Wiring shops and small harness makers fit open-barrel terminals to stripped wires by the thousand. They need a benchtop terminal crimping machine for one seated operator, who lays in a wire, presses a pedal and takes the lead out. It comes with one applicator, the exchangeable tool that feeds, cuts off and crimps a strip of terminals, and must take the OTP-pattern applicators that buyers already own. Changing applicators should need no tools. A setter must be able to turn the machine through one stroke by hand with the plug out.

It works indoors, eight hours a day, where there is no compressed air. Strip comes from the left, on reels that hang on the buyer's own arm (M10 screw), up to 5 kg together. The price is in the middle of the market. The maker welds and machines steel, cuts no gears, and cannot pay for press dies or plastic moulds at this volume.

| Target | Limit |
|---|---|
| Volume | 600 a year |
| Force, 0.5 mm above bottom | at least 18 kN |
| Stroke (fixed by applicators) | 30 mm |
| Shut height, seat to floor of slide's T-slot | 119.7 mm, settable at least 4 mm each way |
| Applicator base | 101 mm wide, 6 mm thick, ends bevelled 30° |
| Slide's T-slot | opening 14 mm, lips 8 mm; below them 21 mm wide, 8 mm high |
| First terminal | pitch 10 mm; conductor crimp 2.0 x 1.2 mm, insulation 3.0 x 2.6 mm; about 5 kN |
| Crimp height | set by finger, steps of 0.1 mm or less |
| Output | 1,000 crimps an hour; stroke within 1.5 s |
| Width, depth, height, without cables | 520 x 450 x 750 mm |
| Mass | 70 kg, lifted by two people |
| Supply | 230 V single phase, 10 A |
| Safety | no reach into drive or closing tools; emergency stop |

## Design

**Force in the last half millimetre**

I rate the press at 20 kN, to have something over the 18 asked. A thousand crimps an hour is one every 3.6 s, and about two million strokes a year (1,000 x 8 x 250). Most will be light ones of 5 kN, but frame and drive must bear the full force.

Air is ruled out, and a 6 bar cylinder for 18 kN would need a bore of 195 mm anyway. A flywheel would let me use a small motor, but its clutch and brake would wear on every stroke. I let an inverter start and stop the motor for each stroke instead. The price is that the motor itself must supply the peak torque.

A crank with a throw of 15 mm gives the 30 mm stroke. At 0.5 mm above bottom it stands 14.8° from dead centre, so 20 kN has a lever of 3.84 mm and asks 77 N m. A connecting rod of four throws would lift shaft and motor by about 60 mm, to 730 of the 750 allowed. I use a bronze block on the crank pin that slides across a slot in the ram. It costs friction: at 0.1, 2 kN x 14.5 mm adds 29 N m. A plain bush on the pin would add another 28 and bring the total to 134. With a needle bearing the total stays near 110.

A 750 W four-pole motor gives 5.1 N m at 1,400 rpm. Through a 20:1 worm box at 79 % that is 80 N m, and 144 for a moment at 1.8 times the rated torque. A 550 W motor would peak at 107, only 8 % over what 18 kN needs. At 10:1 the peak would be about 72, which is too little; at 40:1 a turn takes 1.7 s, which is too slow. At 20:1 it takes 0.86 s at 50 Hz.

The motor is 255 mm long, and its place decides the layout. In line behind the frame it would take the depth past 520 mm. Sideways, with the strip guide on the left, the width would be about 650 mm. Hanging down, it would reach below the bench. So it stands up behind the frame. The worm box does not fit between the side plates: its worm housing reaches 102 mm from the shaft's axis, and the plates are 88 mm from it. It rides on the keyed end of the crankshaft, and a 5 mm plate keeps it from turning. An 8 mm hexagon socket in the motor's upper end lets the setter wind one stroke in 20 turns.

**An open frame that must not spread**

Four columns round the tools would be pulled almost straight, but the front pair would stand where wires and applicators go in. I take a C-frame of two 12 mm plates in S355, 200 mm over all. Behind the throat each column is 115 mm deep. With the load 167.5 mm from its middle, 20 kN gives 7 N/mm² of tension and 63 of bending, about 71 in all, and 74 where a cable-clip hole enters the left plate. The bed is 14 mm thick, with a 25 x 20 mm rib under the anvils. Its bending is still to be worked out, and so is fatigue, at two million strokes a year, in the welds, the throat's curve and the crank pin's fillet.

The head block holds both shaft bearings, bored from one side. The pin overhangs, so the front bearing takes more than the crimp: its load centre lies about 28 mm behind the pin's middle and the rear one's about 72, which gives 20 x 72/44 = 33 kN. The pin, 28 mm thick, bears 270 N m at the web, or 125 N/mm².

The ram runs between two gibs, one of them settable for wear. Its lower end is a screwed ram head, M16 x 1.5, which moves 5 mm each way for shut height. A saddle clamp grips its plain shank, so the clamp never touches the thread.

**Feeding and setting the crimp**

With no air, I let the slide drive the feed. A roller on it runs in a cam window of a hanging lever, and a spring returns the lever. The lever swings 7.5°; its pawl pin, 98 mm below the pivot, moves up to 12.8 mm, enough to skip one pitch of 10 and fall into the next hole. A spring pad brakes the carrier meanwhile.

Crimp height could be set with shims, but the buyer wants it done by finger. Each punch bears on a ten-sided cam with a knob: 0.05 mm a click for the conductor, 0.08 for the insulation. Flats cannot be turned by the crimping force, as a smooth eccentric could. The punches float on a sleeve, so that their screw does not clamp them.

The applicator slides in from the front under a fixed dovetail lug, up to a stop pin, and one lever closes a jaw on its other bevelled end.

**Six hundred a year without dies**

Frame plates are laser-cut, welded, then milled where the head seats, because welding moves them. The control box and guards are laser-cut from 1.2 mm DC01 and, but for the flat top guard, bent. The head block is sand-cast ductile iron with 1.5° of draft: boss, cheeks and rib come in one piece, but the pattern isn't costed yet. The applicator body is investment-cast steel, whose wax mould needs a price too, with 1 mm left on the faces that are milled. Ram, gibs, track and slide are milled, and shafts and knobs are turned. Punches, anvils and cutter are D2, hardened, ground and wire-eroded. Motor, worm box, bearings, cam roller, sensor, switches, pedal, lamp and fasteners are bought.

Assembly starts with the welded frame. Shaft and bearings go into the head on the bench, and the locknut sets their preload. The head slides in from the front and is screwed, then dowelled through the side plates. The torque plate is hung with slack bolts, motor and worm box slide onto the shaft, and then the bolts are tightened. The top guard, crank block, ram and gibs follow, then the control box and the bottom guard. The applicator is built aside, slid over the ram head's button and clamped. Reel post, strip guide and pedal come last; the post has an M10 thread for the buyer's arm.

**Where it stands against the brief**

- Volume: the processes suit 600 a year; not costed, so a mid-market price isn't shown.
- Force: the drive's 144 N m covers the 110 needed for 20 kN, up to 50 Hz. To be tested, because of the head joint: the load tilts the head with 10 kN x 56 mm = 560 N m a side, which asks about 21 kN of preload in each M10 screw at a friction of 0.15, or 31 in the worst if the dowel doesn't take the 10 kN itself. What the button heads hold must be worked out; if it is less, cap screws must replace them.
- Stroke and shut height: met, 30 mm, and 119.7 mm with 5 mm each way. At the lowest setting about 13 mm of full thread carries the thrust.
- Applicator's base and T-slot: met; the seat takes 101 x 6 mm at 30°, and a 20 mm button on a 13 mm neck enters the 21 and 14 mm slots. Changing by hand: met, with one lever.
- First terminal: to be tested. I allow 0.2 mm for the give of frame and tools at 5 kN.
- Crimp steps: met, 0.05 and 0.08 mm.
- Stroke time: 0.86 s of turning at 50 Hz, plus starting and braking; to be tested, with the hourly output and the motor's heating at 1,000 starts an hour.
- Size: met, 466 x 401 x 670 mm with guide, lamp and motor.
- Mass: 54.5 kg by comparison with its class, about 62 kg as a sum of pieces; to be weighed. A 16 mm bar through both side plates lifts it.
- Supply: about 8.2 A at a steady 1 kW; to be tested.
- Turning by hand: met; even a full crimp asks only about 10 N m at the key, if the slowly turned worm gives 55 % instead of 79.
- Reel: 5 kg at 150 mm from the post puts only 13 N/mm² on it; its sheet-steel bracket is to be tested.
- Safety: missed. The drive is covered, except that the 14 mm hole for the hand key leaves the end of the motor's shaft within reach. A guard leaves only 4 mm open over the lowered ram. The tools have no guard, only two tapped holes for one, and there is no emergency stop. Guard, stop and a plug for that hole must be added before the press is sold.

Other weak spots stay open. Only 7 mm of iron lies between the ram's threaded hole and its cross slot; its stress needs a sum. The worm box bears about 135 N m steadily, so the 110 of a full crimp leave it little to spare, and the motor's peak of 144 exceeds it for a moment if the press jams. The inverter must be limited to 1.65 times the rated torque, or 132 N m, and the rotor's momentum reckoned in. At 75 Hz the motor's torque falls, so heavy crimps must run slower. The inverter stays charged after switching off, and the hood must stay shut for five minutes; it needs a label saying so, which isn't in the model yet.

design.py (build123d, millimetres) builds the pieces and their assembly, and ends with product, the parts list, where each made piece names the folder of its shop programs. Part 1 of 5:

FILE: design.py
"""Benchtop terminal crimping press, 20 kN and 30 mm stroke, with a side-feed applicator.

The ram's axis is x = y = 0, and the press stands at top dead centre. Turned and standard pieces are built
along their own z; the others about the datum of their unit (head's middle, ram foot, box floor, applicator
seat, slide top, lever pivot). A pair of numbers is a span, from and to, or a place on a face.
"""
from math import cos, hypot, radians, sin, sqrt, tan

from build123d import *


# ---- Fits and fasteners
RUN = 0.04  # play of a ground sliding face
TIGHT = 0.02  # interference of a press fit
M6_OVER, H5_UNDER = 0.012, 0.005  # ISO 286: an m6 dowel over its size, and an h5 raceway under it
ROOT = 0.5  # radius in the inside corners of a piece that is quenched
CLEAR = {3: 3.4, 4: 4.5, 5: 5.5, 6: 6.6, 8: 9, 10: 11}
COUNTERBORE = {3: 6, 4: 7.5, 5: 9.5, 6: 10.5}
CAP_HEAD = {3: 5.5, 4: 7, 5: 8.5, 6: 10, 8: 13}
HEX_KEY = {3: 2.5, 4: 3, 5: 4, 6: 5, 8: 6, 10: 8}
SMALL_KEY = {3: 2, 4: 2.5, 5: 3, 6: 4, 8: 5, 10: 6}
SUNK_HEAD = 2.24  # ISO 10642 head, in diameters
STANDOFF_D, CLINCH_HOLE = 4.2, 5.4
LIP_WASHER, SLOT_WASHER, PUNCH_WASHER, REDUCER_WASHER = (4.3, 9, 0.8), (5.3, 10, 1), (6.4, 12, 1.6), (8.4, 16, 1.6)  # ISO 7089 M4 to M8
SMALL_PIN, SMALL_PIN_FREE = 3, 3.1  # ISO 2338 m6 pin, and a hole in which it runs
SPRING_PIN = (4, 16)  # ISO 8752
BOND_WASHER = (5.3, 10, 0.6)  # DIN 6798 A

# ---- Frame
FOOT_W, FOOT_Y, FOOT_Z, FOOT_CLIP, FOOT_ROUND = 250, (-68, 227), (2, 10), 9, 6
FOOT_WINDOW, FOOT_WINDOW_Y = (160, 168), 130  # under the bed, where the foot carries nothing
FRAME_W, SIDE_T = 200, 12
OUTER = FRAME_W / 2
INNER = OUTER - SIDE_T
SIDE_X = OUTER - SIDE_T / 2
RUBBER_D, RUBBER_FEET = 30, [(s * SIDE_X, y) for s in (-1, 1) for y in (-42, 201)]
BED_FRONT, FRAME_BACK, BED_TOP, BED_T = -56, 195, 58, 14
BED_UNDER = BED_TOP - BED_T
BED_RIB = (25, 20)  # width and height, under the anvil
THROAT_Y, THROAT_DEEP, THROAT_Z, THROAT_ROUNDS = 80, 110, (78, 206), (19, 35)
COLUMN_BACK, COLUMN_SLANT = 225, (220, 255)  # behind the throat, 20 kN give the two columns 70 N/mm2
HEAD_FRONT, HEAD_Z = -20, (256, 372)
HEAD_H, HEAD_MID = HEAD_Z[1] - HEAD_Z[0], sum(HEAD_Z) / 2
SEAT_DEEP, SEAT_LEAD = 1.5, 1  # the head's seats are milled into the welded frame
HEAD_SEAT = INNER + SEAT_DEEP
BAR_HOLE, BAR_AT = 18, (114, 353)  # a 16 bar through both plates lifts the press, over its centre of gravity
GUARD_HOLE_Y = -50.5  # two M4 for a tool guard, in front of the applicator plate
EDGE_HOLE_DEEP, GUARD_HOLE_DEEP = 14, 10  # tapped holes in the side plates' edges

# ---- Head, about its middle height
SHAFT_RISE = 6
SHAFT_Z, SHAFT_AT = HEAD_MID + SHAFT_RISE, [(0, SHAFT_RISE)]
STROKE = 30
THROW = STROKE / 2
WAY_Y, HEAD_WALL, CHEEK_T, HEAD_BACK, BOSS_D, RIB_T, DRAFT = 20, 20, 16, 82, 92, 12, 1.5
HEAD_HALF = HEAD_SEAT - RUN
HEAD_SCREWS, HEAD_SCREW_DEEP, HEAD_SCREW_SINK = [(y, z) for y in (42, 70) for z in (-42, 42)], 27, (19, 5.5)
HEAD_DOWEL, DOWEL_D, DOWEL_L, DOWEL_DEEP = (56, 0), 10, 28, 19
FRONT_BEARING, FRONT_BEARING_Y = (40, 68, 19), 31  # ISO 355 32008
REAR_BEARING, REAR_BEARING_Y = (30, 55, 17), 66  # ISO 355 32006
FRONT_SHOULDER_Y = FRONT_BEARING_Y + FRONT_BEARING[2]
CAGE_D, CAGE_Y, SHIELD_T = 60, FRONT_SHOULDER_Y + 4, 0.3
REAR_CONE_Y = REAR_BEARING_Y + REAR_BEARING[2]
TAB_WASHER_Y, TAB_WASHER_T, TAB_W = REAR_CONE_Y + SHIELD_T, 1.25, 5  # DIN 5406 MB6
TAB_SLOT_W, TAB_SLOT_Y, TAB_SLOT_FLOOR = 6, (80.5, 99), 12  # in the shaft, for the washer's inner tab
LOCKNUT_Y, LOCKNUT_PITCH = TAB_WASHER_Y + TAB_WASHER_T, 1.5  # DIN 981 KM6; it stands behind the head, free for a hook spanner
CIRCLIP_GROOVE, CIRCLIP_T, CIRCLIP_SLOT = 58, 2, 2.15  # DIN 472 55
PIN_BEARING, CUP_TIGHT = (28, 35, 20), 0.04  # ISO 3245 drawn cup HN 2820, full of needles, in an R6 bore
PIN_D, PIN_ROOT, STEP_ROOT, TAIL_ROOT, WEB_D, TAIL_D, TAIL_Y = PIN_BEARING[0] - H5_UNDER, 1.2, 2, 0.8, 62, 25, (94, 303)
WEB_Y, COLLAR_D, COLLAR_Y, STEP_Y = (20.5, 29), 48, FRONT_BEARING_Y - SHIELD_T, FRONT_SHOULDER_Y + 8
GRIND_RELIEF, THREAD_RELIEF = (2, 1.2), (3, 2.3)  # width, and what they take off the diameter
LOCKNUT_RELIEF = (TAB_WASHER_Y - 0.5 - THREAD_RELIEF[0], TAB_WASHER_Y - 0.5)
KEY_W, KEY_H, KEY_L, KEY_DEEP = 8, 7, 80, 4  # DIN 6885 A
BLOCK_W, BLOCK_H, BLOCK_Y, BLOCK_ROUND, BLOCK_CHAMFER, BLOCK_PLAY = 54, 46, (-5.5, 19.5), 1.5, 0.8, 0.05
SLOT_FLOOR, PIN_END, BLOCK_MID = BLOCK_Y[0] - 0.5, BLOCK_Y[0] + 0.5, sum(BLOCK_Y) / 2
GIB_LIP, GIB_BACKS, GIB_SCREW_X, GIB_SCREW_Z, GIB_SINK = 43, (HEAD_SEAT, HEAD_SEAT - 0.3), 60, (-37, 34), 6.5
GIB_SCREW_DEEP, GIB_SETTER_Y, WAY_RELIEF = 16, 8, (3, 0.8, 0.5)  # the relief's width, depth and radius

# ---- Grease: a flush nipple for the shaft's bearings, one for the crank block, and two in each gib
NIPPLE_D, NIPPLE_L, NIPPLE_HEAD = 6, 5.5, (8, 1.5)  # DIN 3405 drive-in nipple
NIPPLE_SPOT, NIPPLE_SINK, NIPPLE_ACCESS, GREASE_WAY = 9, 2, 10, 4
FLUTE_D, FLUTE_DEEP = 5, 1.2  # grooves in the sliding faces
GREASE_Y, GIB_GREASE_Z, GIB_FLUTE = 12, (-22, 46), 10  # where the ram's wings cover them at top dead centre
BEARING_NIPPLE, RAM_NIPPLE, RAM_GREASE_WAY = (0, 58), (22, BLOCK_MID), 5.5

# ---- Ram, about the middle of its foot
RAM_Z, RAM_H, RAM_HALF = 258, 111, GIB_LIP - 0.2
WING_X, WING_Y = 51, 2
SLOT_Z = SHAFT_Z + THROW - RAM_Z
RAM_THREAD, RAM_PITCH, RAM_THREAD_DEEP, SHUT_ADJUST = 16, 1.5, 47, 5
SHANK_D, SHANK_DEEP, NOTCH_PLAY, NECK_PLAY = 20, 20, 0.4, 0.15
CLAMP_W, CLAMP_H, CLAMP_ROUND, CLAMP_SCREWS, CLAMP_SINK = 44, 19, 5, [(-15, 10), (15, 10)], 6
CLAMP_GAP, CLAMP_TAPPED = 1, 15
BUTTON_D, NECK_D, BUTTON_H, NECK_H, BUTTON_LEAD, STEM_L = 20, 13, 8, 8, 1, 44  # for the T-slot of an OTP applicator
T_SLOT_FLOOR, SHOULDER_GAP = -NECK_H - BUTTON_H, 1  # from the slide's top
BUTTON_Z = (T_SLOT_FLOOR - SHOULDER_GAP, -NECK_H - NECK_PLAY - SHOULDER_GAP)  # from the ram head's shoulder
RAM_HEAD_D, TOMMY_D, TOMMY_DEEP, TOMMY_Z, TOMMY_HOLES = 24, 5, 5, 9, 6
WARNING_W, WARNING_H, WARNING_Z = 60, 79, 67.5
SLIT_Y, SLIT_DEEP, APRON_HALF, APRON_DROP, APRON_FLANGE = (-17.5, -13.5), 28, 41, 29, 16  # the finger guard

# ---- Worm box 063 and IEC 80 B14 motor, behind the frame
RATIO, CENTRES = 20, 63
REDUCER_FACE, SLEEVE_HALF, REDUCER_SPIGOT, REDUCER_CIRCLE, REDUCER_BOSS = 53, 56, 80, 95, 110
SLEEVE_D, WHEEL_D, WHEEL_HALF, WORM_FOOT = 45, 101, 14, (-62, -50)
INPUT_Z, INPUT_T, MOTOR_FLANGE, MOTOR_SPIGOT, MOTOR_CIRCLE, MOTOR_SHAFT = 95, 8, 120, 80, 100, (19, 40)
MOTOR_L, MOTOR_D, COWL_D, COWL_L, COWL_ROUND, MOTOR_GLAND = 255, 134, 156, 98, 45, (-97, 0, 44)
COWL_BEAD, COWL_BEAD_Z = (2, 0.6), (MOTOR_L - 62, MOTOR_L - 48)  # radius and depth; two run round the cowl
HAND_KEY, HAND_HOLE, FAN_END = 8, 14, MOTOR_L - 10  # a hexagon key in the motor shaft's upper end turns the press by hand
TORQUE_T, TORQUE_Z = 5, (-HEAD_H / 2, SHAFT_RISE + REDUCER_BOSS / 2)
TORQUE_BACK, TORQUE_SCREWS = FRAME_BACK + TORQUE_T, [(s * SIDE_X, SHAFT_RISE + z) for s in (-1, 1) for z in (-20, 20)]
REDUCER_Y = TORQUE_BACK + REDUCER_FACE
REDUCER_SCREWS = [(s * REDUCER_CIRCLE / sqrt(8), t * REDUCER_CIRCLE / sqrt(8)) for s in (-1, 1) for t in (-1, 1)]
REDUCER_HOLES = [(REDUCER_CIRCLE / 2 * cos(radians(a)), REDUCER_CIRCLE / 2 * sin(radians(a))) for a in range(0, 360, 45)]
SHAFT_COVER_T, SHAFT_COVER_SCREWS = 5, [REDUCER_SCREWS[0], REDUCER_SCREWS[-1]]
MOTOR_BOLTS = [(s * MOTOR_CIRCLE / sqrt(8), t * MOTOR_CIRCLE / sqrt(8)) for s in (-1, 1) for t in (-1, 1)]
REDUCER_TAPPED, ROTOR_D, ROTOR_Z = 14, 68, (60, 135)
FLAG_L, FLAG_D, FLAG_R, FLAG_W, FLAG_ROOT = 14, 38, 23, 12, 3.2
FLAG_Y = FRAME_BACK - 3 - FLAG_L
FLAT_X, FLAT_Y = TAIL_D / 2 - 1, (FLAG_Y + 2, FLAG_Y + FLAG_L - 2)  # on the shaft, for the flag's screw
SENSOR_Y, SENSOR_GAP, SENSOR_L, SENSOR_HOLE = FRAME_BACK - 12.5, 1, 30, 8.4  # M8 sensor
SENSOR_LEG_X, SENSOR_LEG_L, SENSOR_FOOT_X, SENSOR_FOOT_W, BRACKET_T = -44, 22, -24, 86, 2

# ---- Control box, about its floor; places on panel and rear wall are (x, z)
SHEET_T, SHEET_CORNER = 1.2, 4
BOX_W, BOX_H, PANEL_Y, BOX_BACK, VISOR, FLANGE = 266, 186, -35, 55, 15, 18
BOX_HALF, BOX_CEILING = BOX_W / 2 - SHEET_T, BOX_H - SHEET_T
BOX_SCREWS = [(s * SIDE_X, y) for s in (-1, 1) for y in (-6, 24)]
HOOD_TOP_X, HOOD_TOP_Y = (-100, 100), (PANEL_Y + 10, BOX_BACK - 10)
HOOD_SIDE_SCREWS = [(-6, 10), (26, 10)]
PANEL_STUDS = [(x, PANEL_Y + 11) for x in (-116, 116)]
OVERLAY, OVERLAY_R, OVERLAY_Z, OVERLAY_T = (252, 172), 16, 92, 0.3
WINDOW, WINDOW_AT = (66, 22), (54, 129)
KEYPAD, KEYPAD_AT, KEYPAD_T, KEY_CAP, KEY_PITCH = (66, 47), (54, 51), 0.5, (11.5, 9.5), (23, 28)
KEYS = [(KEYPAD_AT[0] + i * KEY_PITCH[0], KEYPAD_AT[1] + j * KEY_PITCH[1] / 2) for j in (1, -1) for i in (-1, 0, 1)]
PILOT_AT, PILOT_HOLE = (31, 48), 3.4
ROCKER, ROCKER_HOLE, ROCKER_AT, ROCKER_TILT = (25, 31), (22, 28), (-73, 50), 12
LAMP_BUTTON_AT, LAMP_BUTTON_HOLE, LAMP_BUTTON_TRAVEL = (-28, 50), 16.2, 2  # IEC 60947-5-1 16 mm hole
BOARD_T, BOARD_CORNER = 1.6, 2
CONTROL_BOARD, CONTROL_AT, CONTROL_STANDOFF = (104, 136), (54, 90), 12
CONTROL_HOLES = [(x, z) for x in (-44, 44) for z in (-61, -17, 61)]
INVERTER_BOARD, INVERTER_AT, INVERTER_STANDOFF = (240, 104), (-4, 120), 10
INVERTER_HOLES = [(x, z) for x in (-115, -15, 115) for z in (-47, 47)]
ROCKER_TAB, FUSE_TAB = (5.5, 8, 27), (3.5, 33)
SINK, SINK_AT, SINK_BASE, SINK_FIN, SINK_FINS = (87.5, 80), (-74, 120), 5, (2.5, 20), 10
SINK_SCREWS = [(x, z) for x in (-28.5, 28.5) for z in (-30, 30)]
MODULE, MODULE_ROWS, MODULE_WINDOW = (44.4, 22, 5.4), 25.2, (52, 40)  # SDIP-25L
MODULE_SCREWS, MODULE_SLOT = [(s * 39.3 / 2, 0.85) for s in (-1, 1)], 3.5  # its slots lie nearer to the signal pins
MODULE_PINS = [0, *[s * (6.5 + 4.7 * k) for s in (-1, 1) for k in range(4)]]  # its nine power pins
MODULE_AT, MODULE_ACCESS = (SINK_AT[0] - INVERTER_AT[0], SINK_AT[1] - INVERTER_AT[1]), 6.5  # on the board
RECTIFIER, RECTIFIER_AT, RECTIFIER_ACCESS = (28.6, 7.6), (98, -2), 9  # GBPC case, its place on the board and the way to its screw
RECTIFIER_LEADS = [(2.35, -9.05), (9.05, 9.05), (-9.05, 9.05), (-9.05, -9.05)]
RECTIFIER_SEAT = (INVERTER_AT[0] + RECTIFIER_AT[0], INVERTER_AT[1] + RECTIFIER_AT[1])
MAINS_AT, SENSOR_GLAND_AT, MOTOR_GLAND_AT = (-112, 22), (-76, 22), (-42, 22)
FUSE_AT, PEDAL_SOCKET_AT = (-116, 52), (-90, 52)
BUSH_HOLE = {8: 8.2, 12: 12.2, 16: 16.2}  # for the lamp's stem, sockets and glands, by thread
CHASSIS_EARTHS = [(x, 30) for x in (-5, 15, 35, 55)]  # a stud each for cord, motor, panel and hood
PANEL_EARTH_AT, HOOD_EARTH_AT = (-28, 88), (10, 50)
STUD_FLANGE, STUD_L, LOCK_WASHER_T, RING_T = (5.5, 0.8), 12, 0.5, 0.8  # ISO 13918 PT M4
EARTH_SEAT = STUD_FLANGE[1] + 3.2
TIE_MOUNT, TIE_MOUNT_H = (19, 19), 4.5
LAMP_AT, NECK_TUBE, LAMP_DROP, LAMP_BEND_R, LAMP_LEAN, LAMP_RUN = (121, 20), 8.5, 45, 400, 7.5, 107

# ---- Guards over and under the bay between head and torque plate, in which shaft, locknut and flag turn
GUARD_GAP = 0.5
TOP_GUARD_Y, TOP_GUARD_SCREWS = (BOX_BACK + GUARD_GAP, FRAME_BACK - GUARD_GAP), [(s * SIDE_X, y) for s in (-1, 1) for y in (92, 180)]
GROMMET_AT, GROMMET_HOLE = (-76, 146), 8  # for the sensor's lead
BOTTOM_GUARD_Y, BOTTOM_GUARD_TOP, GUARD_FLANGE, GUARD_FLANGE_Y = (36, FRAME_BACK - GUARD_GAP), HEAD_Z[0] - GUARD_GAP, 14, 95
BOTTOM_GUARD_HALF = INNER - GUARD_GAP  # room for coats, bends and welds; the screws draw the flanges to the side plates
BOTTOM_GUARD_SCREWS = [(y, BOTTOM_GUARD_TOP - 9) for y in (125, 180)]

# ---- Strip guide, reel post and pedal
ARM_Z, ARM_H, ARM_T, ARM_X, ARM_BEND = 312, 35, 5, -297, 7.5
GUIDE_Y, GUIDE_Z, GUIDE_LIP, GUIDE_LIP_ANGLE = (-70, 130), (69, 502), 11, 55
GUIDE_HOLE_Y = (GUIDE_Y[0] + 10, GUIDE_Y[1] - 10)
GUIDE_SPARE_Z, GUIDE_SLOT_Z = (55, -105), -42  # from the arm
ANGLE_T, ANGLE_REACH, ANGLE_FRONT = 4, -148, 140
ANGLE_SCREWS = [(150, z) for z in (-9, 13)]
POST_AT, POST_D = (-133, 177), 18
POST_L, POST_FLOOR, POST_FOOT, POST_TAP, ARM_SCREW_DEEP = 250, 5, (POST_D - 0.1, 32), (10, 20), 16
ARM_SCREWS = [(-117, z) for z in (-9, 9)]
LAP_X, LAP_SCREWS = (-287, -268), [(-278, z) for z in (-9, 9)]  # where the guide's angle lies on the arm
PEDAL_AT, PEDAL_W, PEDAL_L, PEDAL_HINGE, PEDAL_SWING = (-188, -4), 68, 100, (38, 15), 2.5
CLIP_Z, CLIP_REACH, PEDAL_CABLE_D = (60, 135, 210), -9, 4.5
CORD_D, CORD_REACH, CORD_SLANT, PLUG_AT = 6.8, -13, -42, (50, 428)

# ---- Applicator plate and clamp, about the applicator's seat
PLATE_X, PLATE_Y, PLATE_T = (-112, 40), (-45, 60), 10
SEAT_Z = BED_TOP + PLATE_T
PLATE_SCREWS, PLATE_SINK = [(x, y) for x in (-55, 15) for y in (-30, 38)], 6.5
BASE_X, BASE_Y, BASE_T, BEVEL_ANGLE = (-70, 31), (-44, 48), 6, 30
BEVEL = BASE_T * tan(radians(BEVEL_ANGLE))
LUG_LINE, LUG_H, LUG_SINK = 34.5, 7, 4
LUG_SCREWS, LUG_PINS = [(LUG_LINE, y) for y in (-22, 22)], [(LUG_LINE, y) for y in (-10, 10)]
BACK_STOP = (-20, BASE_Y[1] + SPRING_PIN[0] / 2)  # the applicator is pushed home against this pin
DOVETAIL_LEAD = (5, 6)  # across and along, on the corners that meet as the applicator goes in
LUG_HALF = 33
JAW_Y, JAW_L, JAW_H, JAW_SCREW, JAW_SLOT, JAW_CHAMFER = (-13, 17), 24, 11.9, (-78, 2), (10, 6.3), 3
JAW_PINS, JAW_PIN_SLOT = [(x, 11.5) for x in (-89, -77)], SPRING_PIN[0] + 0.15  # they keep the jaw square
JAW_SPRING_HOLE, JAW_SPRING_Z, JAW_SPRING_L = 4.5, 3.5, 9
JAW_SHOULDER = (6, 12)  # ISO 7379: the jaw slides under the head of the tightened screw
JAW_SPRING_X = (JAW_SCREW[0] - JAW_SHOULDER[0] / 2 - JAW_SPRING_L, JAW_SCREW[0] - JAW_SHOULDER[0] / 2)
JAW_TRAVEL, LEVER_STUD, LEVER_PITCH = (JAW_SLOT[0] - JAW_SHOULDER[0]) / 2, 25, 1
THRUST_X, THRUST_H, THRUST_AT, THRUST_SCREWS = (-112, -100), 13, (2, 6), [(-106, -8), (-106, 12)]

# ---- Applicator, about its seat
SHUT_HEIGHT = 119.7  # OTP applicator: from the seat to the floor of the slide's T-slot, at bottom dead centre
SLIDE_SHUT = SHUT_HEIGHT - T_SLOT_FLOOR  # the slide's top there
SLIDE_TOP = SLIDE_SHUT + STROKE
RAM_HEAD_H = RAM_Z - SHUT_ADJUST - SEAT_Z - SLIDE_TOP - SHOULDER_GAP  # the press is at that height in the middle of its setting
SHANK_TOP, RAM_HEAD_L = RAM_HEAD_H + SHANK_DEEP, RAM_HEAD_H + STEM_L
BODY_X, BODY_FRONT, BODY_FACE, WING_BACK, BODY_BACK = (-66, 27), -34, 26, 36, 46
TRACK_Z, GUIDE_BLOCK_Z = 26, (62, 129)
BODY_STOCK, BODY_ROUND, DECK_BACK, ANVIL_PLAY = 1, 1.5, 24.4, 0.1
BASE_SCREWS, BASE_SINK = [(-55, -22), (-55, 22), (10, 32)], 0.2
BODY_POCKET, BODY_POCKET_Y, BODY_POCKET_Z = (34, 56), 28, 93
BODY_TAPPED = {4: 12, 6: 15}  # depth by thread
SLIDE_HALF, KEEPER_T, KEEPER_W = 14, 4, 16
KEEPER_SCREW_X, KEEPER_SCREW_Z = 21.5, (71, 118)
PIVOT, EAR_R = (-52, 146), 14
PIVOT_D, PIVOT_THREAD, PIVOT_BOSS = 10, 8, 20
STRIP_Z, STRIP_T, PITCH, TERMINALS, CARRIER_Y, PILOT_D = 33, 0.3, 10, 14, (-15, -11), 2
TERMINAL_TIP, STRIP_PLAY = 10, 0.15  # the strip runs between the rail and the cover's heel
FEED_Y = sum(CARRIER_Y) / 2
CONDUCTOR_Y, CONDUCTOR_CRIMP = (-7, -3), (2, 1.2)  # crimp width and height
INSULATION_Y, INSULATION_CRIMP = (-10, -7), (3, 2.6)
BELL_MOUTH, BELL_ANGLE = 0.8, 30  # the conductor punch flares toward the wire; half of that length lies over the barrel
TOOL_GAP = 0.3  # in front of each punch, to the next anvil and to the cutter; the punches' play is 0.08
ANVIL_JOINT, INSULATION_PUNCH_Y = CONDUCTOR_Y[0] - TOOL_GAP, (INSULATION_Y[0] + TOOL_GAP, INSULATION_Y[1])
NEST_R, NEST_DEEP = 1.5, 0.07  # the hollow in an anvil's top, in crimp widths
ANVIL_HALF, ANVIL_SCREWS, REST_SCREWS = 15, [(-10, 17), (10, 17)], [(-21, 17), (21, 17)]
CUTTER_HALF, CUTTER_FRONT, CUTTER_TOP, CUTTER_DROP, CUTTER_ROOM, CUTTER_TOE = 6, -19, 37.5, 2, 3, (3, 4)
CUTTER_PLAY = 0.02  # to anvil and housing; it sets the shearing gap
CUTTER_SPRING_Y, CUTTER_SPRING_L, CUTTER_SPRING_HOLE, CORNER_RELIEF = -14.5, 18, 6, 1
TOE_ROOF = BASE_T + CUTTER_ROOM + CUTTER_TOE[1]
NOTCH_Z, NOTCH_X = STRIP_Z + 2.3, (-2.8, -1.2)  # the floor and the left flank of the cutter's notch
STOP_T, STOP_BEND, STOP_X, STOP_Y, STOP_Z = 2.5, 4, -9, -2.7, (42, 53)
STOP_TONGUE, STOP_TIP = (-3, 1), STRIP_Z + 2.7  # a terminal's box passes under it and to its right
STOP_SCREWS, STOP_SCREW_DEEP, STOP_SLOT = [(10, 68), (23, 68)], 10, 5.5
SCRAP_T, SCRAP_X, SCRAP_Y, SCRAP_Z = 1, 16, (-32, -18), (8, 36)
SCRAP_SCREWS, SCRAP_SCREW_DEEP = [(-28.5, 11.5), (-21.5, 11.5)], 9
TRACK_X, TRACK_Y, TRACK_SCREWS = (-122, -16), (CARRIER_Y[0] - STRIP_PLAY, 23), [(-34, -5), (-34, 6)]
TRACK_PINS, TRACK_PIN_L, TRACK_PIN_OUT, TRACK_GROOVE = [(-48.5, y) for y in (-11, 19)], 10, 2, 2.5  # they keep the track square while it is set
FLARE, FLARE_ANGLE = 2, 20  # where the strip enters rail and cover
FLARE_L = FLARE / tan(radians(FLARE_ANGLE))
TRACK_ROUND, TRACK_SINK, TRACK_TRAVEL, TRACK_TAPPED, FINGER_GROOVE = 2, 4.5, 2, 9, (40, 2.5, 1.2)
RAIL_X, RAIL_T, RAIL_LIP, RAIL_SCREW_X, RAIL_SLOT = (-80, -16), 6, (1, 1.4), [-74 + 17 * k for k in range(4)], 7
TRACK_MID = (TRACK_Z + STRIP_Z) / 2
COVER_Z, COVER_HEEL, COVER_SCREWS = (37, 41), TERMINAL_TIP + STRIP_PLAY, [(x, 18) for x in (-115, -104, -35)]
KEY_HOLE = 6  # in the cover, over each track screw
LIP_T, LIP_KNEE, LIP_REACH, LIP_ANGLE, LIP_R = 1, -145, 14, 35, 25
LIP_HOLE, LIP_HOLE_AT = 5, (-126, -3)
DRAG_X, DRAG_HALF, DRAG_FRONT, DRAG_BOTTOM, DRAG_Y = -101, 13, -33, 10, -24
DRAG_EAR, DRAG_EAR_T, DRAG_ROD, DRAG_SEAT, DRAG_ROD_L = 16.5, 5, 8.5, 24, 30
DRAG_KNOB, DRAG_KNOB_Z, DRAG_RECESS, DRAG_PAD_T, DRAG_LEAD = (18, 7), 22, (8, 1), 3, 0.8
DRAG_SHAFT, DRAG_CAM, DRAG_THROW, DRAG_NECK, DRAG_LIFTER_L, DRAG_ROD_HOLE, DRAG_PLAY = 8, 5, 0.7, 3.4, 12, 3.2, 0.15
DRAG_TOP = STRIP_Z + STRIP_T + DRAG_PAD_T
DRAG_ROD_Z = DRAG_TOP + 3 - DRAG_ROD_L  # the screws end just above their jam nuts
DRAG_LIFT = DRAG_KNOB_Z + DRAG_THROW + DRAG_CAM / 2 - DRAG_TOP + DRAG_LIFTER_L
ROD_D, ROD_Y, ROD_Z, ROD_X, ROD_TIP, FEED_SPRING_Y = 5, 31, 98, -146, -6, 2
ROD_IN, ROD_THREAD_L, ROD_BEND = 8, 16, 12

# ---- Slide, about the middle of its top
SLIDE_L, PUNCH_W, PUNCH_SCREW_Z = 81, 16, -74
T_SLOT_LEAD, T_SLOT_VEES = 1.5, [(0, SLIDE_HALF + 2), *[(z, BUTTON_D / 2) for z in (-NECK_H, T_SLOT_FLOOR)]]  # at lips and floor: height and half length
DIAL_Z, DIAL_BODY, DIAL_KNOB, DIAL_TICKS = (-28, -47), 12, 15, 10
DIAL_FRONT, DIAL_GRIP, DIAL_CHAMFER, DIAL_RECESS, TICK_DEEP = -32, (11, 13), 0.6, (7, 6), 0.25
TICK_L, TICK_STEP, ZERO_DEEP = 1, 0.25, 0.6  # a broad tick marks the open setting; the others grow as the crimp gets tighter
DIAL_JOURNAL, DIAL_FLAT, DIAL_STEPS, PUNCH_FLOAT = 8, 5.6, (0.05, 0.08), 0.2  # crimp height a click; an idle punch hangs clear
NOMINAL_CLICK, CRIMP_GIVE = 4, 0.2  # the crimps are nominal this far from the tightest click, while frame, bearings and tools give under 5 kN
PUNCH_RISES = [PUNCH_FLOAT + (DIAL_TICKS - 1) * step for step in DIAL_STEPS]
DIAL_BACK, DIAL_GROOVE, DIAL_GROOVE_W, DIMPLE_D, DIMPLE_PILOT = 11, 7.4, 2.2, 1.8, 1  # a dimple for each tick
DIAL_LEAD = (0.7, 1.2)  # across and along; the journal's end lifts the plunger's ball
PLUNGER_X, PLUNGER_Y, PLUNGER_L, PLUNGER_BALL, PLUNGER_LIFT = 4.05, 6, 9, 2.5, 0.7
BALL_X = (DIAL_GROOVE - DIMPLE_D + PLUNGER_BALL * sqrt(2)) / 2
PUNCH_SLEEVE, SLEEVE_Y = (6.2, 9), (INSULATION_PUNCH_Y[0] - RUN, CONDUCTOR_Y[1])  # longer than the punches are thick
PUNCH_CHANNEL_TOP, PUNCH_CHANNEL_R, PUNCH_COVER_T, PUNCH_COVER_LEG = DIAL_Z[0] - 1, 2.5, 4, -3.5
PUNCH_COVER_Y = (SLEEVE_Y[0] - PUNCH_COVER_T, SLEEVE_Y[0])
CONDUCTOR_CAM, INSULATION_CAM = (CONDUCTOR_Y[0] - 0.2, CONDUCTOR_Y[1] + 0.2), (INSULATION_PUNCH_Y[0] - 0.2, INSULATION_Y[1] - 0.1)
ANVIL_LEVEL = STRIP_Z - SLIDE_SHUT  # the anvils' top at bottom dead centre
PUNCH_LEVELS = [ANVIL_LEVEL - CRIMP_GIVE - NOMINAL_CLICK * step for step in DIAL_STEPS]  # that level on each punch, in a nominal crimp
PUNCH_LEG, ARCH_D = 6, 0.55 * CONDUCTOR_CRIMP[0]
ARCH_Z = PUNCH_LEVELS[0] - NEST_DEEP * CONDUCTOR_CRIMP[0] + CONDUCTOR_CRIMP[1] - ARCH_D / 2
ARCHES = [(x * (CONDUCTOR_CRIMP[0] - ARCH_D) / 2, ARCH_Z) for x in (-1, 1)]  # the two arches of a B crimp
BELL_D = ARCH_D + 2 * BELL_MOUTH * tan(radians(BELL_ANGLE))
BRACKET_Y, BRACKET_Z, BRACKET_X, BRACKET_SCREW_Z = (3, 12), (-36, -22), (-41, -12.5), -29
BRACKET_ROOT_Z = (BRACKET_Z[0] + RUN, BRACKET_Z[1] - RUN)  # the roller bracket has play in the slide's seat
ROLLER_D, ROLLER_STUD, ROLLER_Z = 13, 5, -44

# ---- Feed lever, about its pivot
# The lever swings during the upper FEED_DROP of the stroke, and takes the finger back 12: a pitch and 2 to spare
LEVER_Y, FEED_SWING, FEED_DROP = (14, 24), 7.5, 20
ROLLER_ARM = PIVOT[1] - SLIDE_TOP - ROLLER_Z
LEVER_HEAD_R, LEVER_BELLY, LEVER_BELLY_Z, CAM_BEND = 13, 20, (-62, -34), 12
LEVER_STEP_Z, LEVER_STEP = -10.5, 0.5  # the head's face lies lower than the cam's
SPRING_POST = (-14, ROD_Z - PIVOT[1])
FEED_BLOCK_HALF, FEED_BLOCK_FRONT, FEED_BLOCK_Z, FEED_ARM_T, FEED_SCREW_Z = 11, 6, (-86, -64), 7, -71
LEVER_FOOT = FEED_BLOCK_Z[0] + 2
ADJUSTER_AT, LUG_X, FEED_SLOTS = (10, -79), (-19, -14), (13, 10)
FEED_SETTING, ADJUSTER_PITCH = (LUG_X[1] + FEED_BLOCK_HALF, (FEED_SLOTS[0] - 5) / 2), 0.7  # from the lever's lug to the slot's end
PIVOT_SHANK, PIVOT_HEAD = LEVER_Y[1] - LEVER_Y[0] - LEVER_STEP + 0.2, (18, 2.5)
PIVOT_TAIL, PIVOT_RELIEF, PIVOT_SLOT = 18, (2.5, 6.2), (1.5, 1.6)
ADJUSTER_L, ADJUSTER_KNOB, ADJUSTER_RELIEF = 12, (9, 10), (1.5, 3)
POST_SHANK, POST_STEM, POST_HEAD, HOOK_HOLE, PAWL_EYE = 9, 6, 3, 2.5, 2.5
HOOK_GROOVE_W, PAWL_NECK, FEED_NECK = 2, 3, 4.5
PAWL_AT, PAWL_T, HOLDER_HALF, FORK = (4, -98), 6, (10, 9), (6.2, 6)  # the fork's width, and its roof over the pin
PAWL_TAIL, FINGER_X, FINGER_W, FINGER_SLOPE, FED_HOLE = (-30, 3), 15.5, 1.2, 35, -3 * PITCH
FINGER_HEEL, FINGER_Z = FINGER_X - 3, (-10, -2)

# ---- Coil springs: wire, outside, active coils and free length
# The returning pawl pulls at the strip with 2 N; the drag holds it, and the feed spring draws the lever, with three times that
FEED_SPRING, PAWL_SPRING, CUTTER_SPRING, DRAG_SPRING = (0.9, 7, 46, 53), (0.4, 5.5, 42, 27), (0.7, 5.5, 12, 24), (0.8, 5.5, 8, 19.5)
JAW_SPRING = (0.5, 4, 9, 14)  # it opens the jaw with 5 N at the least

X, Y, Z = (1, 0, 0), (0, 1, 0), (0, 0, 1)
LEFT, RIGHT, FRONT, BACK, DOWN, UP = (-1, 0, 0), X, (0, -1, 0), Y, (0, 0, -1), Z
CUT = Mode.SUBTRACT


# ---- Features. Places across an axis are (y, z) for X, (x, z) for Y and (x, y) for Z.
def both(half, middle=0):
    return middle - half, middle + half


def shifted(places, by):
    return [(u + by[0], v + by[1]) for u, v in places]


def mirrored(half):
    """A whole outline from its right half."""
    return [*half, *[(-p[0], *p[1:]) for p in reversed(half) if p[0]]]


def pad(sketch, axis, span, mode=Mode.ADD):
    """Extrudes a sketch over a span of an axis."""
    plane = {X: Plane.YZ.offset(min(span)), Y: Plane.XZ.offset(-min(span)), Z: Plane.XY.offset(min(span))}[axis]
    extrude(plane * sketch, abs(span[1] - span[0]), dir=axis, mode=mode)


def outline(corners):
    """A polygon; a corner's third number is its radius."""
    with BuildSketch() as sketch:
        with BuildLine():
            Polyline([c[:2] for c in corners], close=True)
        make_face()
        for u, v, radius in (c for c in corners if len(c) == 3):
            fillet(sketch.vertices().sort_by_distance((u, v, 0))[0], radius)
    return sketch.sketch


def circles(d, places=((0, 0),)):
    with BuildSketch() as sketch:
        with Locations(*places):
            Circle(d / 2)
    return sketch.sketch


def rectangles(size, places=((0, 0),), radius=0, grow=0):
    with BuildSketch() as sketch:
        with Locations(*places):
            Rectangle(size[0] + grow, size[1] + grow)
        if radius:
            fillet(sketch.vertices(), radius)
    return sketch.sketch


def slots(length, width, places, angle=0):
    with BuildSketch() as sketch:
        with Locations(*places):
            SlotOverall(length, width, rotation=angle)
    return sketch.sketch


def hexagon(flats):
    with BuildSketch() as sketch:
        RegularPolygon(flats / 2, 6, major_radius=False)
    return sketch.sketch


def folded(middle_line, t, radius=None):
    """The section of bent sheet about its middle line; the inner radius is one thickness unless given."""
    with BuildSketch() as sketch:
        with BuildLine():
            FilletPolyline(middle_line, radius=(radius or t) + t / 2)
        trace(line_width=t)
    return sketch.sketch


def block(xs, ys, zs, mode=Mode.ADD):
    with Locations((sum(xs) / 2, sum(ys) / 2, sum(zs) / 2)):
        Box(abs(xs[1] - xs[0]), abs(ys[1] - ys[0]), abs(zs[1] - zs[0]), mode=mode)


def boss(d, axis, span, places=((0, 0),)):
    pad(circles(d, places), axis, span)


def drill(d, axis, span, places=((0, 0),)):
    pad(circles(d, places), axis, span, CUT)


def counterbore(size, axis, span, places, deep):
    """Clearance holes over a span, with the heads sunk at its start."""
    drill(CLEAR[size], axis, span, places)
    drill(COUNTERBORE[size], axis, (span[0], span[0] + (deep if span[1] > span[0] else -deep)), places)


def turn(profile, mode=Mode.ADD):
    """Revolves (radius, z) corners about Z."""
    revolve(Plane.XZ * outline(profile), Axis.Z, mode=mode)


def groove(d, span, radius=0, place=(0, 0)):
    """Turns a groove about Z down to a diameter."""
    section = rectangles((2 * d, span[1] - span[0]), [(1.5 * d, sum(span) / 2)], radius)
    revolve(Pos(*place) * (Plane.XZ * section), Axis((*place, 0), Z), mode=CUT)


def round_floor(part, level):
    """Rounds the corner between walls and floor of the pocket just cut along Z."""
    fillet(part.edges(Select.LAST).filter_by_position(Axis.Z, level - RUN, level + RUN), ROOT)


def flute(start, stop):
    """A grease groove across y, between two places of the ball mill's centre."""
    way = Vector(stop) - start
    half = slots(way.length + FLUTE_D, FLUTE_D, [(way.length / 2, 0)]) & rectangles((4 * way.length, FLUTE_D), [(0, FLUTE_D / 2)])
    revolve(Plane(start, x_dir=way, z_dir=Y) * half, Axis(start, way), mode=CUT)


def nipple_seat(axis, span, places, way=GREASE_WAY):
    """A grease way over a span, with a nipple sunk at its start."""
    inward = 1 if span[1] > span[0] else -1
    drill(way, axis, span, places)
    drill(NIPPLE_D, axis, (span[0], span[0] + inward * (NIPPLE_SINK + NIPPLE_L + 1)), places)
    drill(NIPPLE_SPOT, axis, (span[0], span[0] + inward * NIPPLE_SINK), places)


def lead_in(corner, size):
    """The triangle that comes off a corner; size is signed, toward the piece."""
    return outline([corner, (corner[0] + size[0], corner[1]), (corner[0], corner[1] + size[1])])


def is_sharp(part, edge):
    """Whether the two faces at an edge meet at an angle."""
    normals = [face.normal_at(edge @ 0.5) for face in part.faces() if edge in face.edges()]
    return normals[0].dot(normals[-1]) < 0.99


def free_corners(part, t):
    """The edges across the thickness of a sheet piece."""
    return part.edges().filter_by(GeomType.LINE).filter_by(lambda edge: abs(edge.length - t) < RUN)


def facing(way, x, y, z):
    """A place whose z points along way."""
    return Location(Plane((x, y, z), x_dir=Y if way[0] else X, z_dir=way))


# ---- Frame
def make_foot_plate():
    with BuildPart() as foot:
        block(both(FOOT_W / 2), FOOT_Y, FOOT_Z)
        chamfer(foot.edges().filter_by(Axis.Z), FOOT_CLIP)
        fillet(foot.edges().filter_by(Axis.Z), FOOT_ROUND)
        pad(rectangles(FOOT_WINDOW, [(0, FOOT_WINDOW_Y)], 2 * FOOT_ROUND), Z, FOOT_Z, CUT)
    return foot.part


def head_seat(side):
    """What is milled off a side plate's inner face, in plan: a lead-in, the seat, and the shoulder that squares the head"""
    air, seat = -side * SIDE_T, side * (SEAT_DEEP - SIDE_T / 2)
    return [(air, HEAD_FRONT - SEAT_LEAD), (seat + side * 2 * SEAT_LEAD, HEAD_FRONT - SEAT_LEAD), (seat, HEAD_FRONT + SEAT_LEAD), (seat, HEAD_BACK), (air, HEAD_BACK)]


def side_plate(side):
    """A C-shaped cheek about its middle plane; side is -1 on the left."""
    through, face = both(SIDE_T / 2), side * SIDE_T / 2
    with BuildPart() as plate:
        pad(outline([(BED_FRONT, FOOT_Z[1]), (COLUMN_BACK, FOOT_Z[1]), (COLUMN_BACK, COLUMN_SLANT[0]), (FRAME_BACK, COLUMN_SLANT[1]),
                     (FRAME_BACK, HEAD_Z[1]), (HEAD_FRONT, HEAD_Z[1]), (HEAD_FRONT, HEAD_Z[0]), (THROAT_Y, HEAD_Z[0], THROAT_ROUNDS[1]),
                     (THROAT_Y, BED_TOP, THROAT_ROUNDS[0]), (BED_FRONT, BED_TOP)]), X, through)
        with BuildSketch(Plane.YZ):
            with BuildLine():
                throat = ThreePointArc((THROAT_Y, THROAT_Z[0]), (THROAT_DEEP, sum(THROAT_Z) / 2), (THROAT_Y, THROAT_Z[1]))
                Line(throat @ 1, throat @ 0)
            make_face()
        extrude(amount=SIDE_T, both=True, mode=CUT)
        pad(outline(head_seat(side)), Z, (sum(THROAT_Z) / 2, HEAD_Z[1]), CUT)
        # Head screws, dowel, lifting bar, guards, torque plate, gib setters and the ways in to the gib's nipples
        with Locations(*[facing((side, 0, 0), face, y, HEAD_MID + z) for y, z in HEAD_SCREWS]):
            CounterBoreHole(CLEAR[10] / 2, HEAD_SCREW_SINK[0] / 2, HEAD_SCREW_SINK[1], SIDE_T)
        drill(DOWEL_D, X, through, shifted([HEAD_DOWEL], (0, HEAD_MID)))
        drill(BAR_HOLE, X, through, [BAR_AT])
        drill(NIPPLE_ACCESS, X, through, [(GREASE_Y, HEAD_MID + z) for z in GIB_GREASE_Z])
        drill(4, Z, (BED_TOP - GUARD_HOLE_DEEP, BED_TOP), [(0, GUARD_HOLE_Y)])
        drill(5, Z, (HEAD_Z[1] - EDGE_HOLE_DEEP, HEAD_Z[1]), [(0, y) for x, y in BOX_SCREWS if x > 0])
        drill(4, Z, (HEAD_Z[1] - GUARD_HOLE_DEEP, HEAD_Z[1]), [(0, y) for x, y in TOP_GUARD_SCREWS if x > 0])
        drill(4, X, through, BOTTOM_GUARD_SCREWS)
        drill(6, Y, (FRAME_BACK - EDGE_HOLE_DEEP, FRAME_BACK), [(0, HEAD_MID + z) for x, z in TORQUE_SCREWS if x > 0])
        if side < 0:
            drill(6, X, through, shifted(ANGLE_SCREWS, (0, ARM_Z)))
            drill(4, Y, (COLUMN_BACK - EDGE_HOLE_DEEP, COLUMN_BACK), [(0, z) for z in CLIP_Z])
        else:
            drill(6, X, through, [(GIB_SETTER_Y, HEAD_MID + z) for z in GIB_SCREW_Z])
    return plate.part


def make_left_side_plate():
    return side_plate(-1)


def make_right_side_plate():
    return side_plate(1)


def make_bed():
    with BuildPart() as bed:
        block(both(INNER), (BED_FRONT, COLUMN_BACK), (0, BED_T))
        drill(6, Z, (0, BED_T), PLATE_SCREWS)
    return bed.part


def make_bed_rib():
    """Carries the crimping force from the bed's middle to the side plates"""
    with BuildPart() as rib:
        block(both(INNER), both(BED_RIB[0] / 2), (-BED_RIB[1], 0))
    return rib.part


# ---- Head and ram
def head_casting(stock=0):
    """Way wall, bearing boss, two cheeks and a rib, drawn along y, with stock on way, ends and back"""
    wall, way, end, high, lean = WAY_Y + HEAD_WALL, WAY_Y - stock, HEAD_HALF + stock, HEAD_H / 2, tan(radians(DRAFT))
    back, rib_back, end_back = HEAD_BACK + stock, HEAD_BACK - 8, end - (HEAD_BACK - way) * lean if stock else end
    root = RIB_T / 2 + (rib_back - WAY_Y) * lean
    with BuildPart() as casting:
        pad(outline(mirrored([(end + stock / 2, way), (end_back + stock / 2, back), (INNER - CHEEK_T + stock * lean, back),
                              (INNER - CHEEK_T - (HEAD_BACK - wall) * lean, wall, 6)])), Z, both(HEAD_H))
        pad(outline([(y, s * (high - (y - WAY_Y) * lean)) for y, s in ((way, -1), (back, -1), (back, 1), (way, 1))]),
            X, both(OUTER), Mode.INTERSECT)
        with BuildSketch(Plane.XZ.offset(-wall)), Locations(*SHAFT_AT):
            Circle(BOSS_D / 2)
        extrude(amount=wall - back, taper=DRAFT)
        fillet(casting.edges().filter_by(GeomType.CIRCLE).sort_by(SortBy.RADIUS)[-1], 4)
        pad(outline([(WAY_Y, -root), (rib_back, -RIB_T / 2, 4), (rib_back, RIB_T / 2, 4), (WAY_Y, root)]), X, both(INNER - CHEEK_T / 2))
        fillet([e for e in casting.edges(Select.NEW) if e.center().Y > wall - 1], 3)
    return casting.part


def make_head_block():
    """Both bearing seats are bored from the front; a circlip backs the rear cup"""
    with BuildPart() as head:
        add(head_casting())
        drill(FRONT_BEARING[1] - TIGHT, Y, (WAY_Y, FRONT_SHOULDER_Y), SHAFT_AT)
        drill(CAGE_D, Y, (WAY_Y, CAGE_Y), SHAFT_AT)
        drill(REAR_BEARING[1] - TIGHT, Y, (WAY_Y, HEAD_BACK), SHAFT_AT)
        drill(CIRCLIP_GROOVE, Y, (REAR_BEARING_Y - CIRCLIP_SLOT, REAR_BEARING_Y), SHAFT_AT)
        nipple_seat(Z, (SHAFT_RISE - BOSS_D / 2, 0), [BEARING_NIPPLE])
        for side in (-1, 1):
            drill(6, Y, (WAY_Y, WAY_Y + GIB_SCREW_DEEP), [(side * GIB_SCREW_X, z) for z in GIB_SCREW_Z])
            drill(10, X, (side * HEAD_HALF, side * (HEAD_HALF - HEAD_SCREW_DEEP)), HEAD_SCREWS)
            drill(DOWEL_D, X, (side * HEAD_HALF, side * (HEAD_HALF - DOWEL_DEEP)), [HEAD_DOWEL])  # H7, reamed through the side plate's hole
    return head.part


def tab_slot():
    return slots(TAB_SLOT_Y[1] - TAB_SLOT_Y[0], TAB_SLOT_W, [(0, sum(TAB_SLOT_Y) / 2)], 90)

def make_crankshaft():
    """Along z, which points to the rear; the pin stands toward -y"""
    web, collar, seat, rear, tail = WEB_D / 2, COLLAR_D / 2, (FRONT_BEARING[0] + TIGHT) / 2, REAR_BEARING[0] / 2, (TAIL_D - TIGHT) / 2
    journal = rear - TIGHT / 2  # the rear cone slides on, for the locknut to set the bearings
    with BuildPart() as shaft:
        turn([(0, WEB_Y[0]), (web, WEB_Y[0]), (web, WEB_Y[1]), (collar, WEB_Y[1], PIN_ROOT), (collar, COLLAR_Y), (seat, COLLAR_Y),
              (seat, STEP_Y - 1), (seat - 1, STEP_Y), (journal, STEP_Y, STEP_ROOT), (journal, TAB_WASHER_Y - 1), (rear, TAB_WASHER_Y - 1),
              (rear, TAIL_Y[0] - 1), (rear - 1, TAIL_Y[0]), (tail, TAIL_Y[0], TAIL_ROOT), (tail, TAIL_Y[1] - 1), (tail - 1, TAIL_Y[1]), (0, TAIL_Y[1])])
        groove(FRONT_BEARING[0] - GRIND_RELIEF[1], (COLLAR_Y, COLLAR_Y + GRIND_RELIEF[0]), ROOT)
        groove(REAR_BEARING[0] - THREAD_RELIEF[1], LOCKNUT_RELIEF, ROOT)
        boss(PIN_D, Z, (PIN_END, WEB_Y[0]), [(0, -THROW)])
        fillet(shaft.edges().filter_by(GeomType.CIRCLE).group_by(Axis.Z)[1].sort_by(SortBy.RADIUS)[0], PIN_ROOT)
        chamfer(shaft.edges().sort_by(Axis.Z)[0], 1)
        pad(slots(KEY_L, KEY_W, [(0, REDUCER_Y)], 90), Y, (-TAIL_D, KEY_DEEP - TAIL_D / 2), CUT)  # DIN 6885 keyway
        pad(tab_slot(), Y, (-TAIL_D, -TAB_SLOT_FLOOR), CUT)
        block((FLAT_X, TAIL_D), both(TAIL_D), FLAT_Y, CUT)
    return shaft.part


def make_crank_block():
    """Grease from the ram's nipple runs along the sole's groove, up to the top one, and down into the needle bearing"""
    high = BLOCK_H - BLOCK_PLAY
    with BuildPart() as slipper:
        pad(rectangles((BLOCK_W, high), radius=BLOCK_ROUND), Y, BLOCK_Y)
        drill(PIN_BEARING[1] - CUP_TIGHT, Y, BLOCK_Y)
        chamfer(slipper.edges().filter_by(GeomType.CIRCLE).group_by(SortBy.RADIUS)[-1], BLOCK_CHAMFER)
        for z in both((high + FLUTE_D) / 2 - FLUTE_DEEP):
            flute(*[(x, BLOCK_MID, z) for x in both(RAM_NIPPLE[0])])
        drill(GREASE_WAY, Z, both(BLOCK_H / 2), [(-RAM_NIPPLE[0], BLOCK_MID)])
        drill(GREASE_WAY, Z, (0, BLOCK_H / 2), [(0, BLOCK_MID)])
    return slipper.part


def make_ram():
    wing = WING_X - RUN
    with BuildPart() as ram:
        pad(outline(mirrored([(RAM_HALF - 1, HEAD_FRONT), (RAM_HALF, HEAD_FRONT + 1), (RAM_HALF, WING_Y + RUN), (wing, WING_Y + RUN),
                              (wing, WAY_Y - RUN)])), Z, (0, RAM_H))
        block(both(WING_X), (SLOT_FLOOR, WAY_Y), both(BLOCK_H / 2, SLOT_Z), CUT)  # cross slot
        block(both(WING_X), SLIT_Y, (RAM_H - SLIT_DEEP, RAM_H), CUT)  # for the finger guard
        nipple_seat(Z, (0, SLOT_Z), [RAM_NIPPLE], RAM_GREASE_WAY)
        pad(rectangles((CLAMP_W, 2 * CLAMP_H), radius=CLAMP_ROUND, grow=NOTCH_PLAY), Y, (HEAD_FRONT, 0), CUT)
        drill(SHANK_D, Z, (0, SHANK_DEEP))
        drill(RAM_THREAD, Z, (0, RAM_THREAD_DEEP))
        drill(6, Y, (0, CLAMP_TAPPED), CLAMP_SCREWS)
    return ram.part


def make_ram_clamp():
    """It stands short of the ram, so that its screws squeeze the ram head's plain shank."""
    with BuildPart() as clamp:
        pad(outline(mirrored([(CLAMP_W / 2, 0), (CLAMP_W / 2, CLAMP_H, CLAMP_ROUND)])), Y, (HEAD_FRONT, -CLAMP_GAP))
        drill(SHANK_D - RUN, Z, (0, CLAMP_H))
        counterbore(6, Y, (HEAD_FRONT, 0), CLAMP_SCREWS, CLAMP_SINK)
    return clamp.part


def make_ram_head():
    """About its shoulder. The button's end drives the slide down, and its rim lifts it. The shank guides, and the thread takes the thrust."""
    button, body, guide, thread = BUTTON_D / 2, RAM_HEAD_D / 2, (SHANK_D - RUN) / 2, RAM_THREAD / 2
    low, neck = BUTTON_Z
    with BuildPart() as head:
        turn([(0, low), (button - BUTTON_LEAD, low), (button, low + BUTTON_LEAD), (button, neck - BUTTON_LEAD), (button - BUTTON_LEAD, neck), (button - BUTTON_LEAD, 0),
              (body - 0.5, 0), (body, 0.5), (body, RAM_HEAD_H - 0.5), (body - 0.5, RAM_HEAD_H), (guide, RAM_HEAD_H), (guide, SHANK_TOP - 0.5),
              (guide - 0.5, SHANK_TOP), (thread, SHANK_TOP), (thread, RAM_HEAD_L - 1.2), (thread - 1.2, RAM_HEAD_L), (0, RAM_HEAD_L)])
        groove(NECK_D, (neck, 0), ROOT)
        groove(RAM_THREAD - THREAD_RELIEF[1], (SHANK_TOP, SHANK_TOP + THREAD_RELIEF[0]), ROOT)
        groove(SHANK_D - GRIND_RELIEF[1], (RAM_HEAD_H, RAM_HEAD_H + GRIND_RELIEF[0]), ROOT)
        with Locations((0, 0, TOMMY_Z)), PolarLocations(body, TOMMY_HOLES):
            Cylinder(TOMMY_D / 2, 2 * TOMMY_DEEP, rotation=(0, 90, 0), mode=CUT)
    return head.part


def gib(back):
    """The right-hand form, with its back at that distance from the ram's axis."""
    wide, deep, radius = WAY_RELIEF
    with BuildPart() as strip:
        pad(outline([(GIB_LIP, HEAD_FRONT + 1), (GIB_LIP + 1, HEAD_FRONT), (back, HEAD_FRONT), (back, WAY_Y), (WING_X, WAY_Y),
                     (WING_X, WING_Y), (GIB_LIP, WING_Y)]), Z, both(HEAD_H / 2))
        counterbore(6, Y, (HEAD_FRONT, WAY_Y), [(GIB_SCREW_X, z) for z in GIB_SCREW_Z], GIB_SINK)
        # Grinding relief, grease grooves and grease ways
        pad(rectangles((2 * deep, wide), [(WING_X, WING_Y + wide / 2)], radius), Z, both(HEAD_H / 2), CUT)
        for middle in GIB_GREASE_Z:
            flute(*[(WING_X + FLUTE_DEEP - FLUTE_D / 2, GREASE_Y, z) for z in both(GIB_FLUTE / 2, middle)])
        nipple_seat(X, (back, WING_X), [(GREASE_Y, z) for z in GIB_GREASE_Z])
    return strip.part


def make_left_gib():
    """Fixed: it bears on the side plate's milled seat."""
    with BuildPart() as left:
        mirror(gib(GIB_BACKS[0]), Plane.YZ)
    return left.part


def make_right_gib():
    """Two set screws with jam nuts set it to the ram."""
    return gib(GIB_BACKS[1])


def make_warning_plate():
    with BuildPart() as plate:
        pad(rectangles((WARNING_W, WARNING_H), radius=2), Z, (0, 0.5))
    return plate.part


def make_torque_plate():
    """The worm box rides on the crankshaft behind this plate, which holds it from turning"""
    through = (0, TORQUE_T)
    with BuildPart() as plate:
        pad(rectangles((FRAME_W + 2, TORQUE_Z[1] - TORQUE_Z[0]), [(0, sum(TORQUE_Z) / 2)], SHEET_CORNER), Y, through)
        drill(REDUCER_SPIGOT + 0.2, Y, through, SHAFT_AT)  # worm box 063 spigot
        drill(CLEAR[8], Y, through, shifted(REDUCER_SCREWS, *SHAFT_AT))
        drill(CLEAR[6], Y, through, TORQUE_SCREWS)
    return plate.part


def make_sensor_flag():
    """A collar whose lobe faces the sensor at top dead centre"""
    with BuildPart() as flag:
        boss(FLAG_D, Z, (0, FLAG_L))
        pad(rectangles((FLAG_R, FLAG_W), [(-FLAG_R / 2, 0)], 2), Z, (0, FLAG_L))
        fillet([e for e in flag.edges().filter_by(Axis.Z) if e.center().X < 0 and abs(hypot(e.center().X, e.center().Y) - FLAG_D / 2) < 0.01], FLAG_ROOT)
        drill(TAIL_D, Z, (0, FLAG_L))
        drill(5, X, (0, FLAG_D), [(0, FLAG_L / 2)])
    return flag.part


def make_sensor_bracket():
    """In front of the torque plate, under two of the reducer's screws"""
    mid = BRACKET_T / 2
    with BuildPart() as bracket:
        pad(folded([(SENSOR_FOOT_X, -mid), (SENSOR_LEG_X - mid, -mid), (SENSOR_LEG_X - mid, -SENSOR_LEG_L)], BRACKET_T), Z, both(SENSOR_FOOT_W / 2))
        drill(CLEAR[8], Y, (-BRACKET_T, 0), REDUCER_SCREWS[:2])
        drill(SENSOR_HOLE, X, both(BRACKET_T, SENSOR_LEG_X), [(SENSOR_Y - FRAME_BACK, 0)])
    return bracket.part


def make_top_guard():
    """Lies on the side plates, from the control box to the torque plate"""
    through = (0, SHEET_T)
    with BuildPart() as guard:
        block(both(OUTER), TOP_GUARD_Y, through)
        fillet(guard.edges().filter_by(Axis.Z), SHEET_CORNER)
        drill(CLEAR[4], Z, through, TOP_GUARD_SCREWS)
        drill(GROMMET_HOLE, Z, through, [GROMMET_AT])
    return guard.part
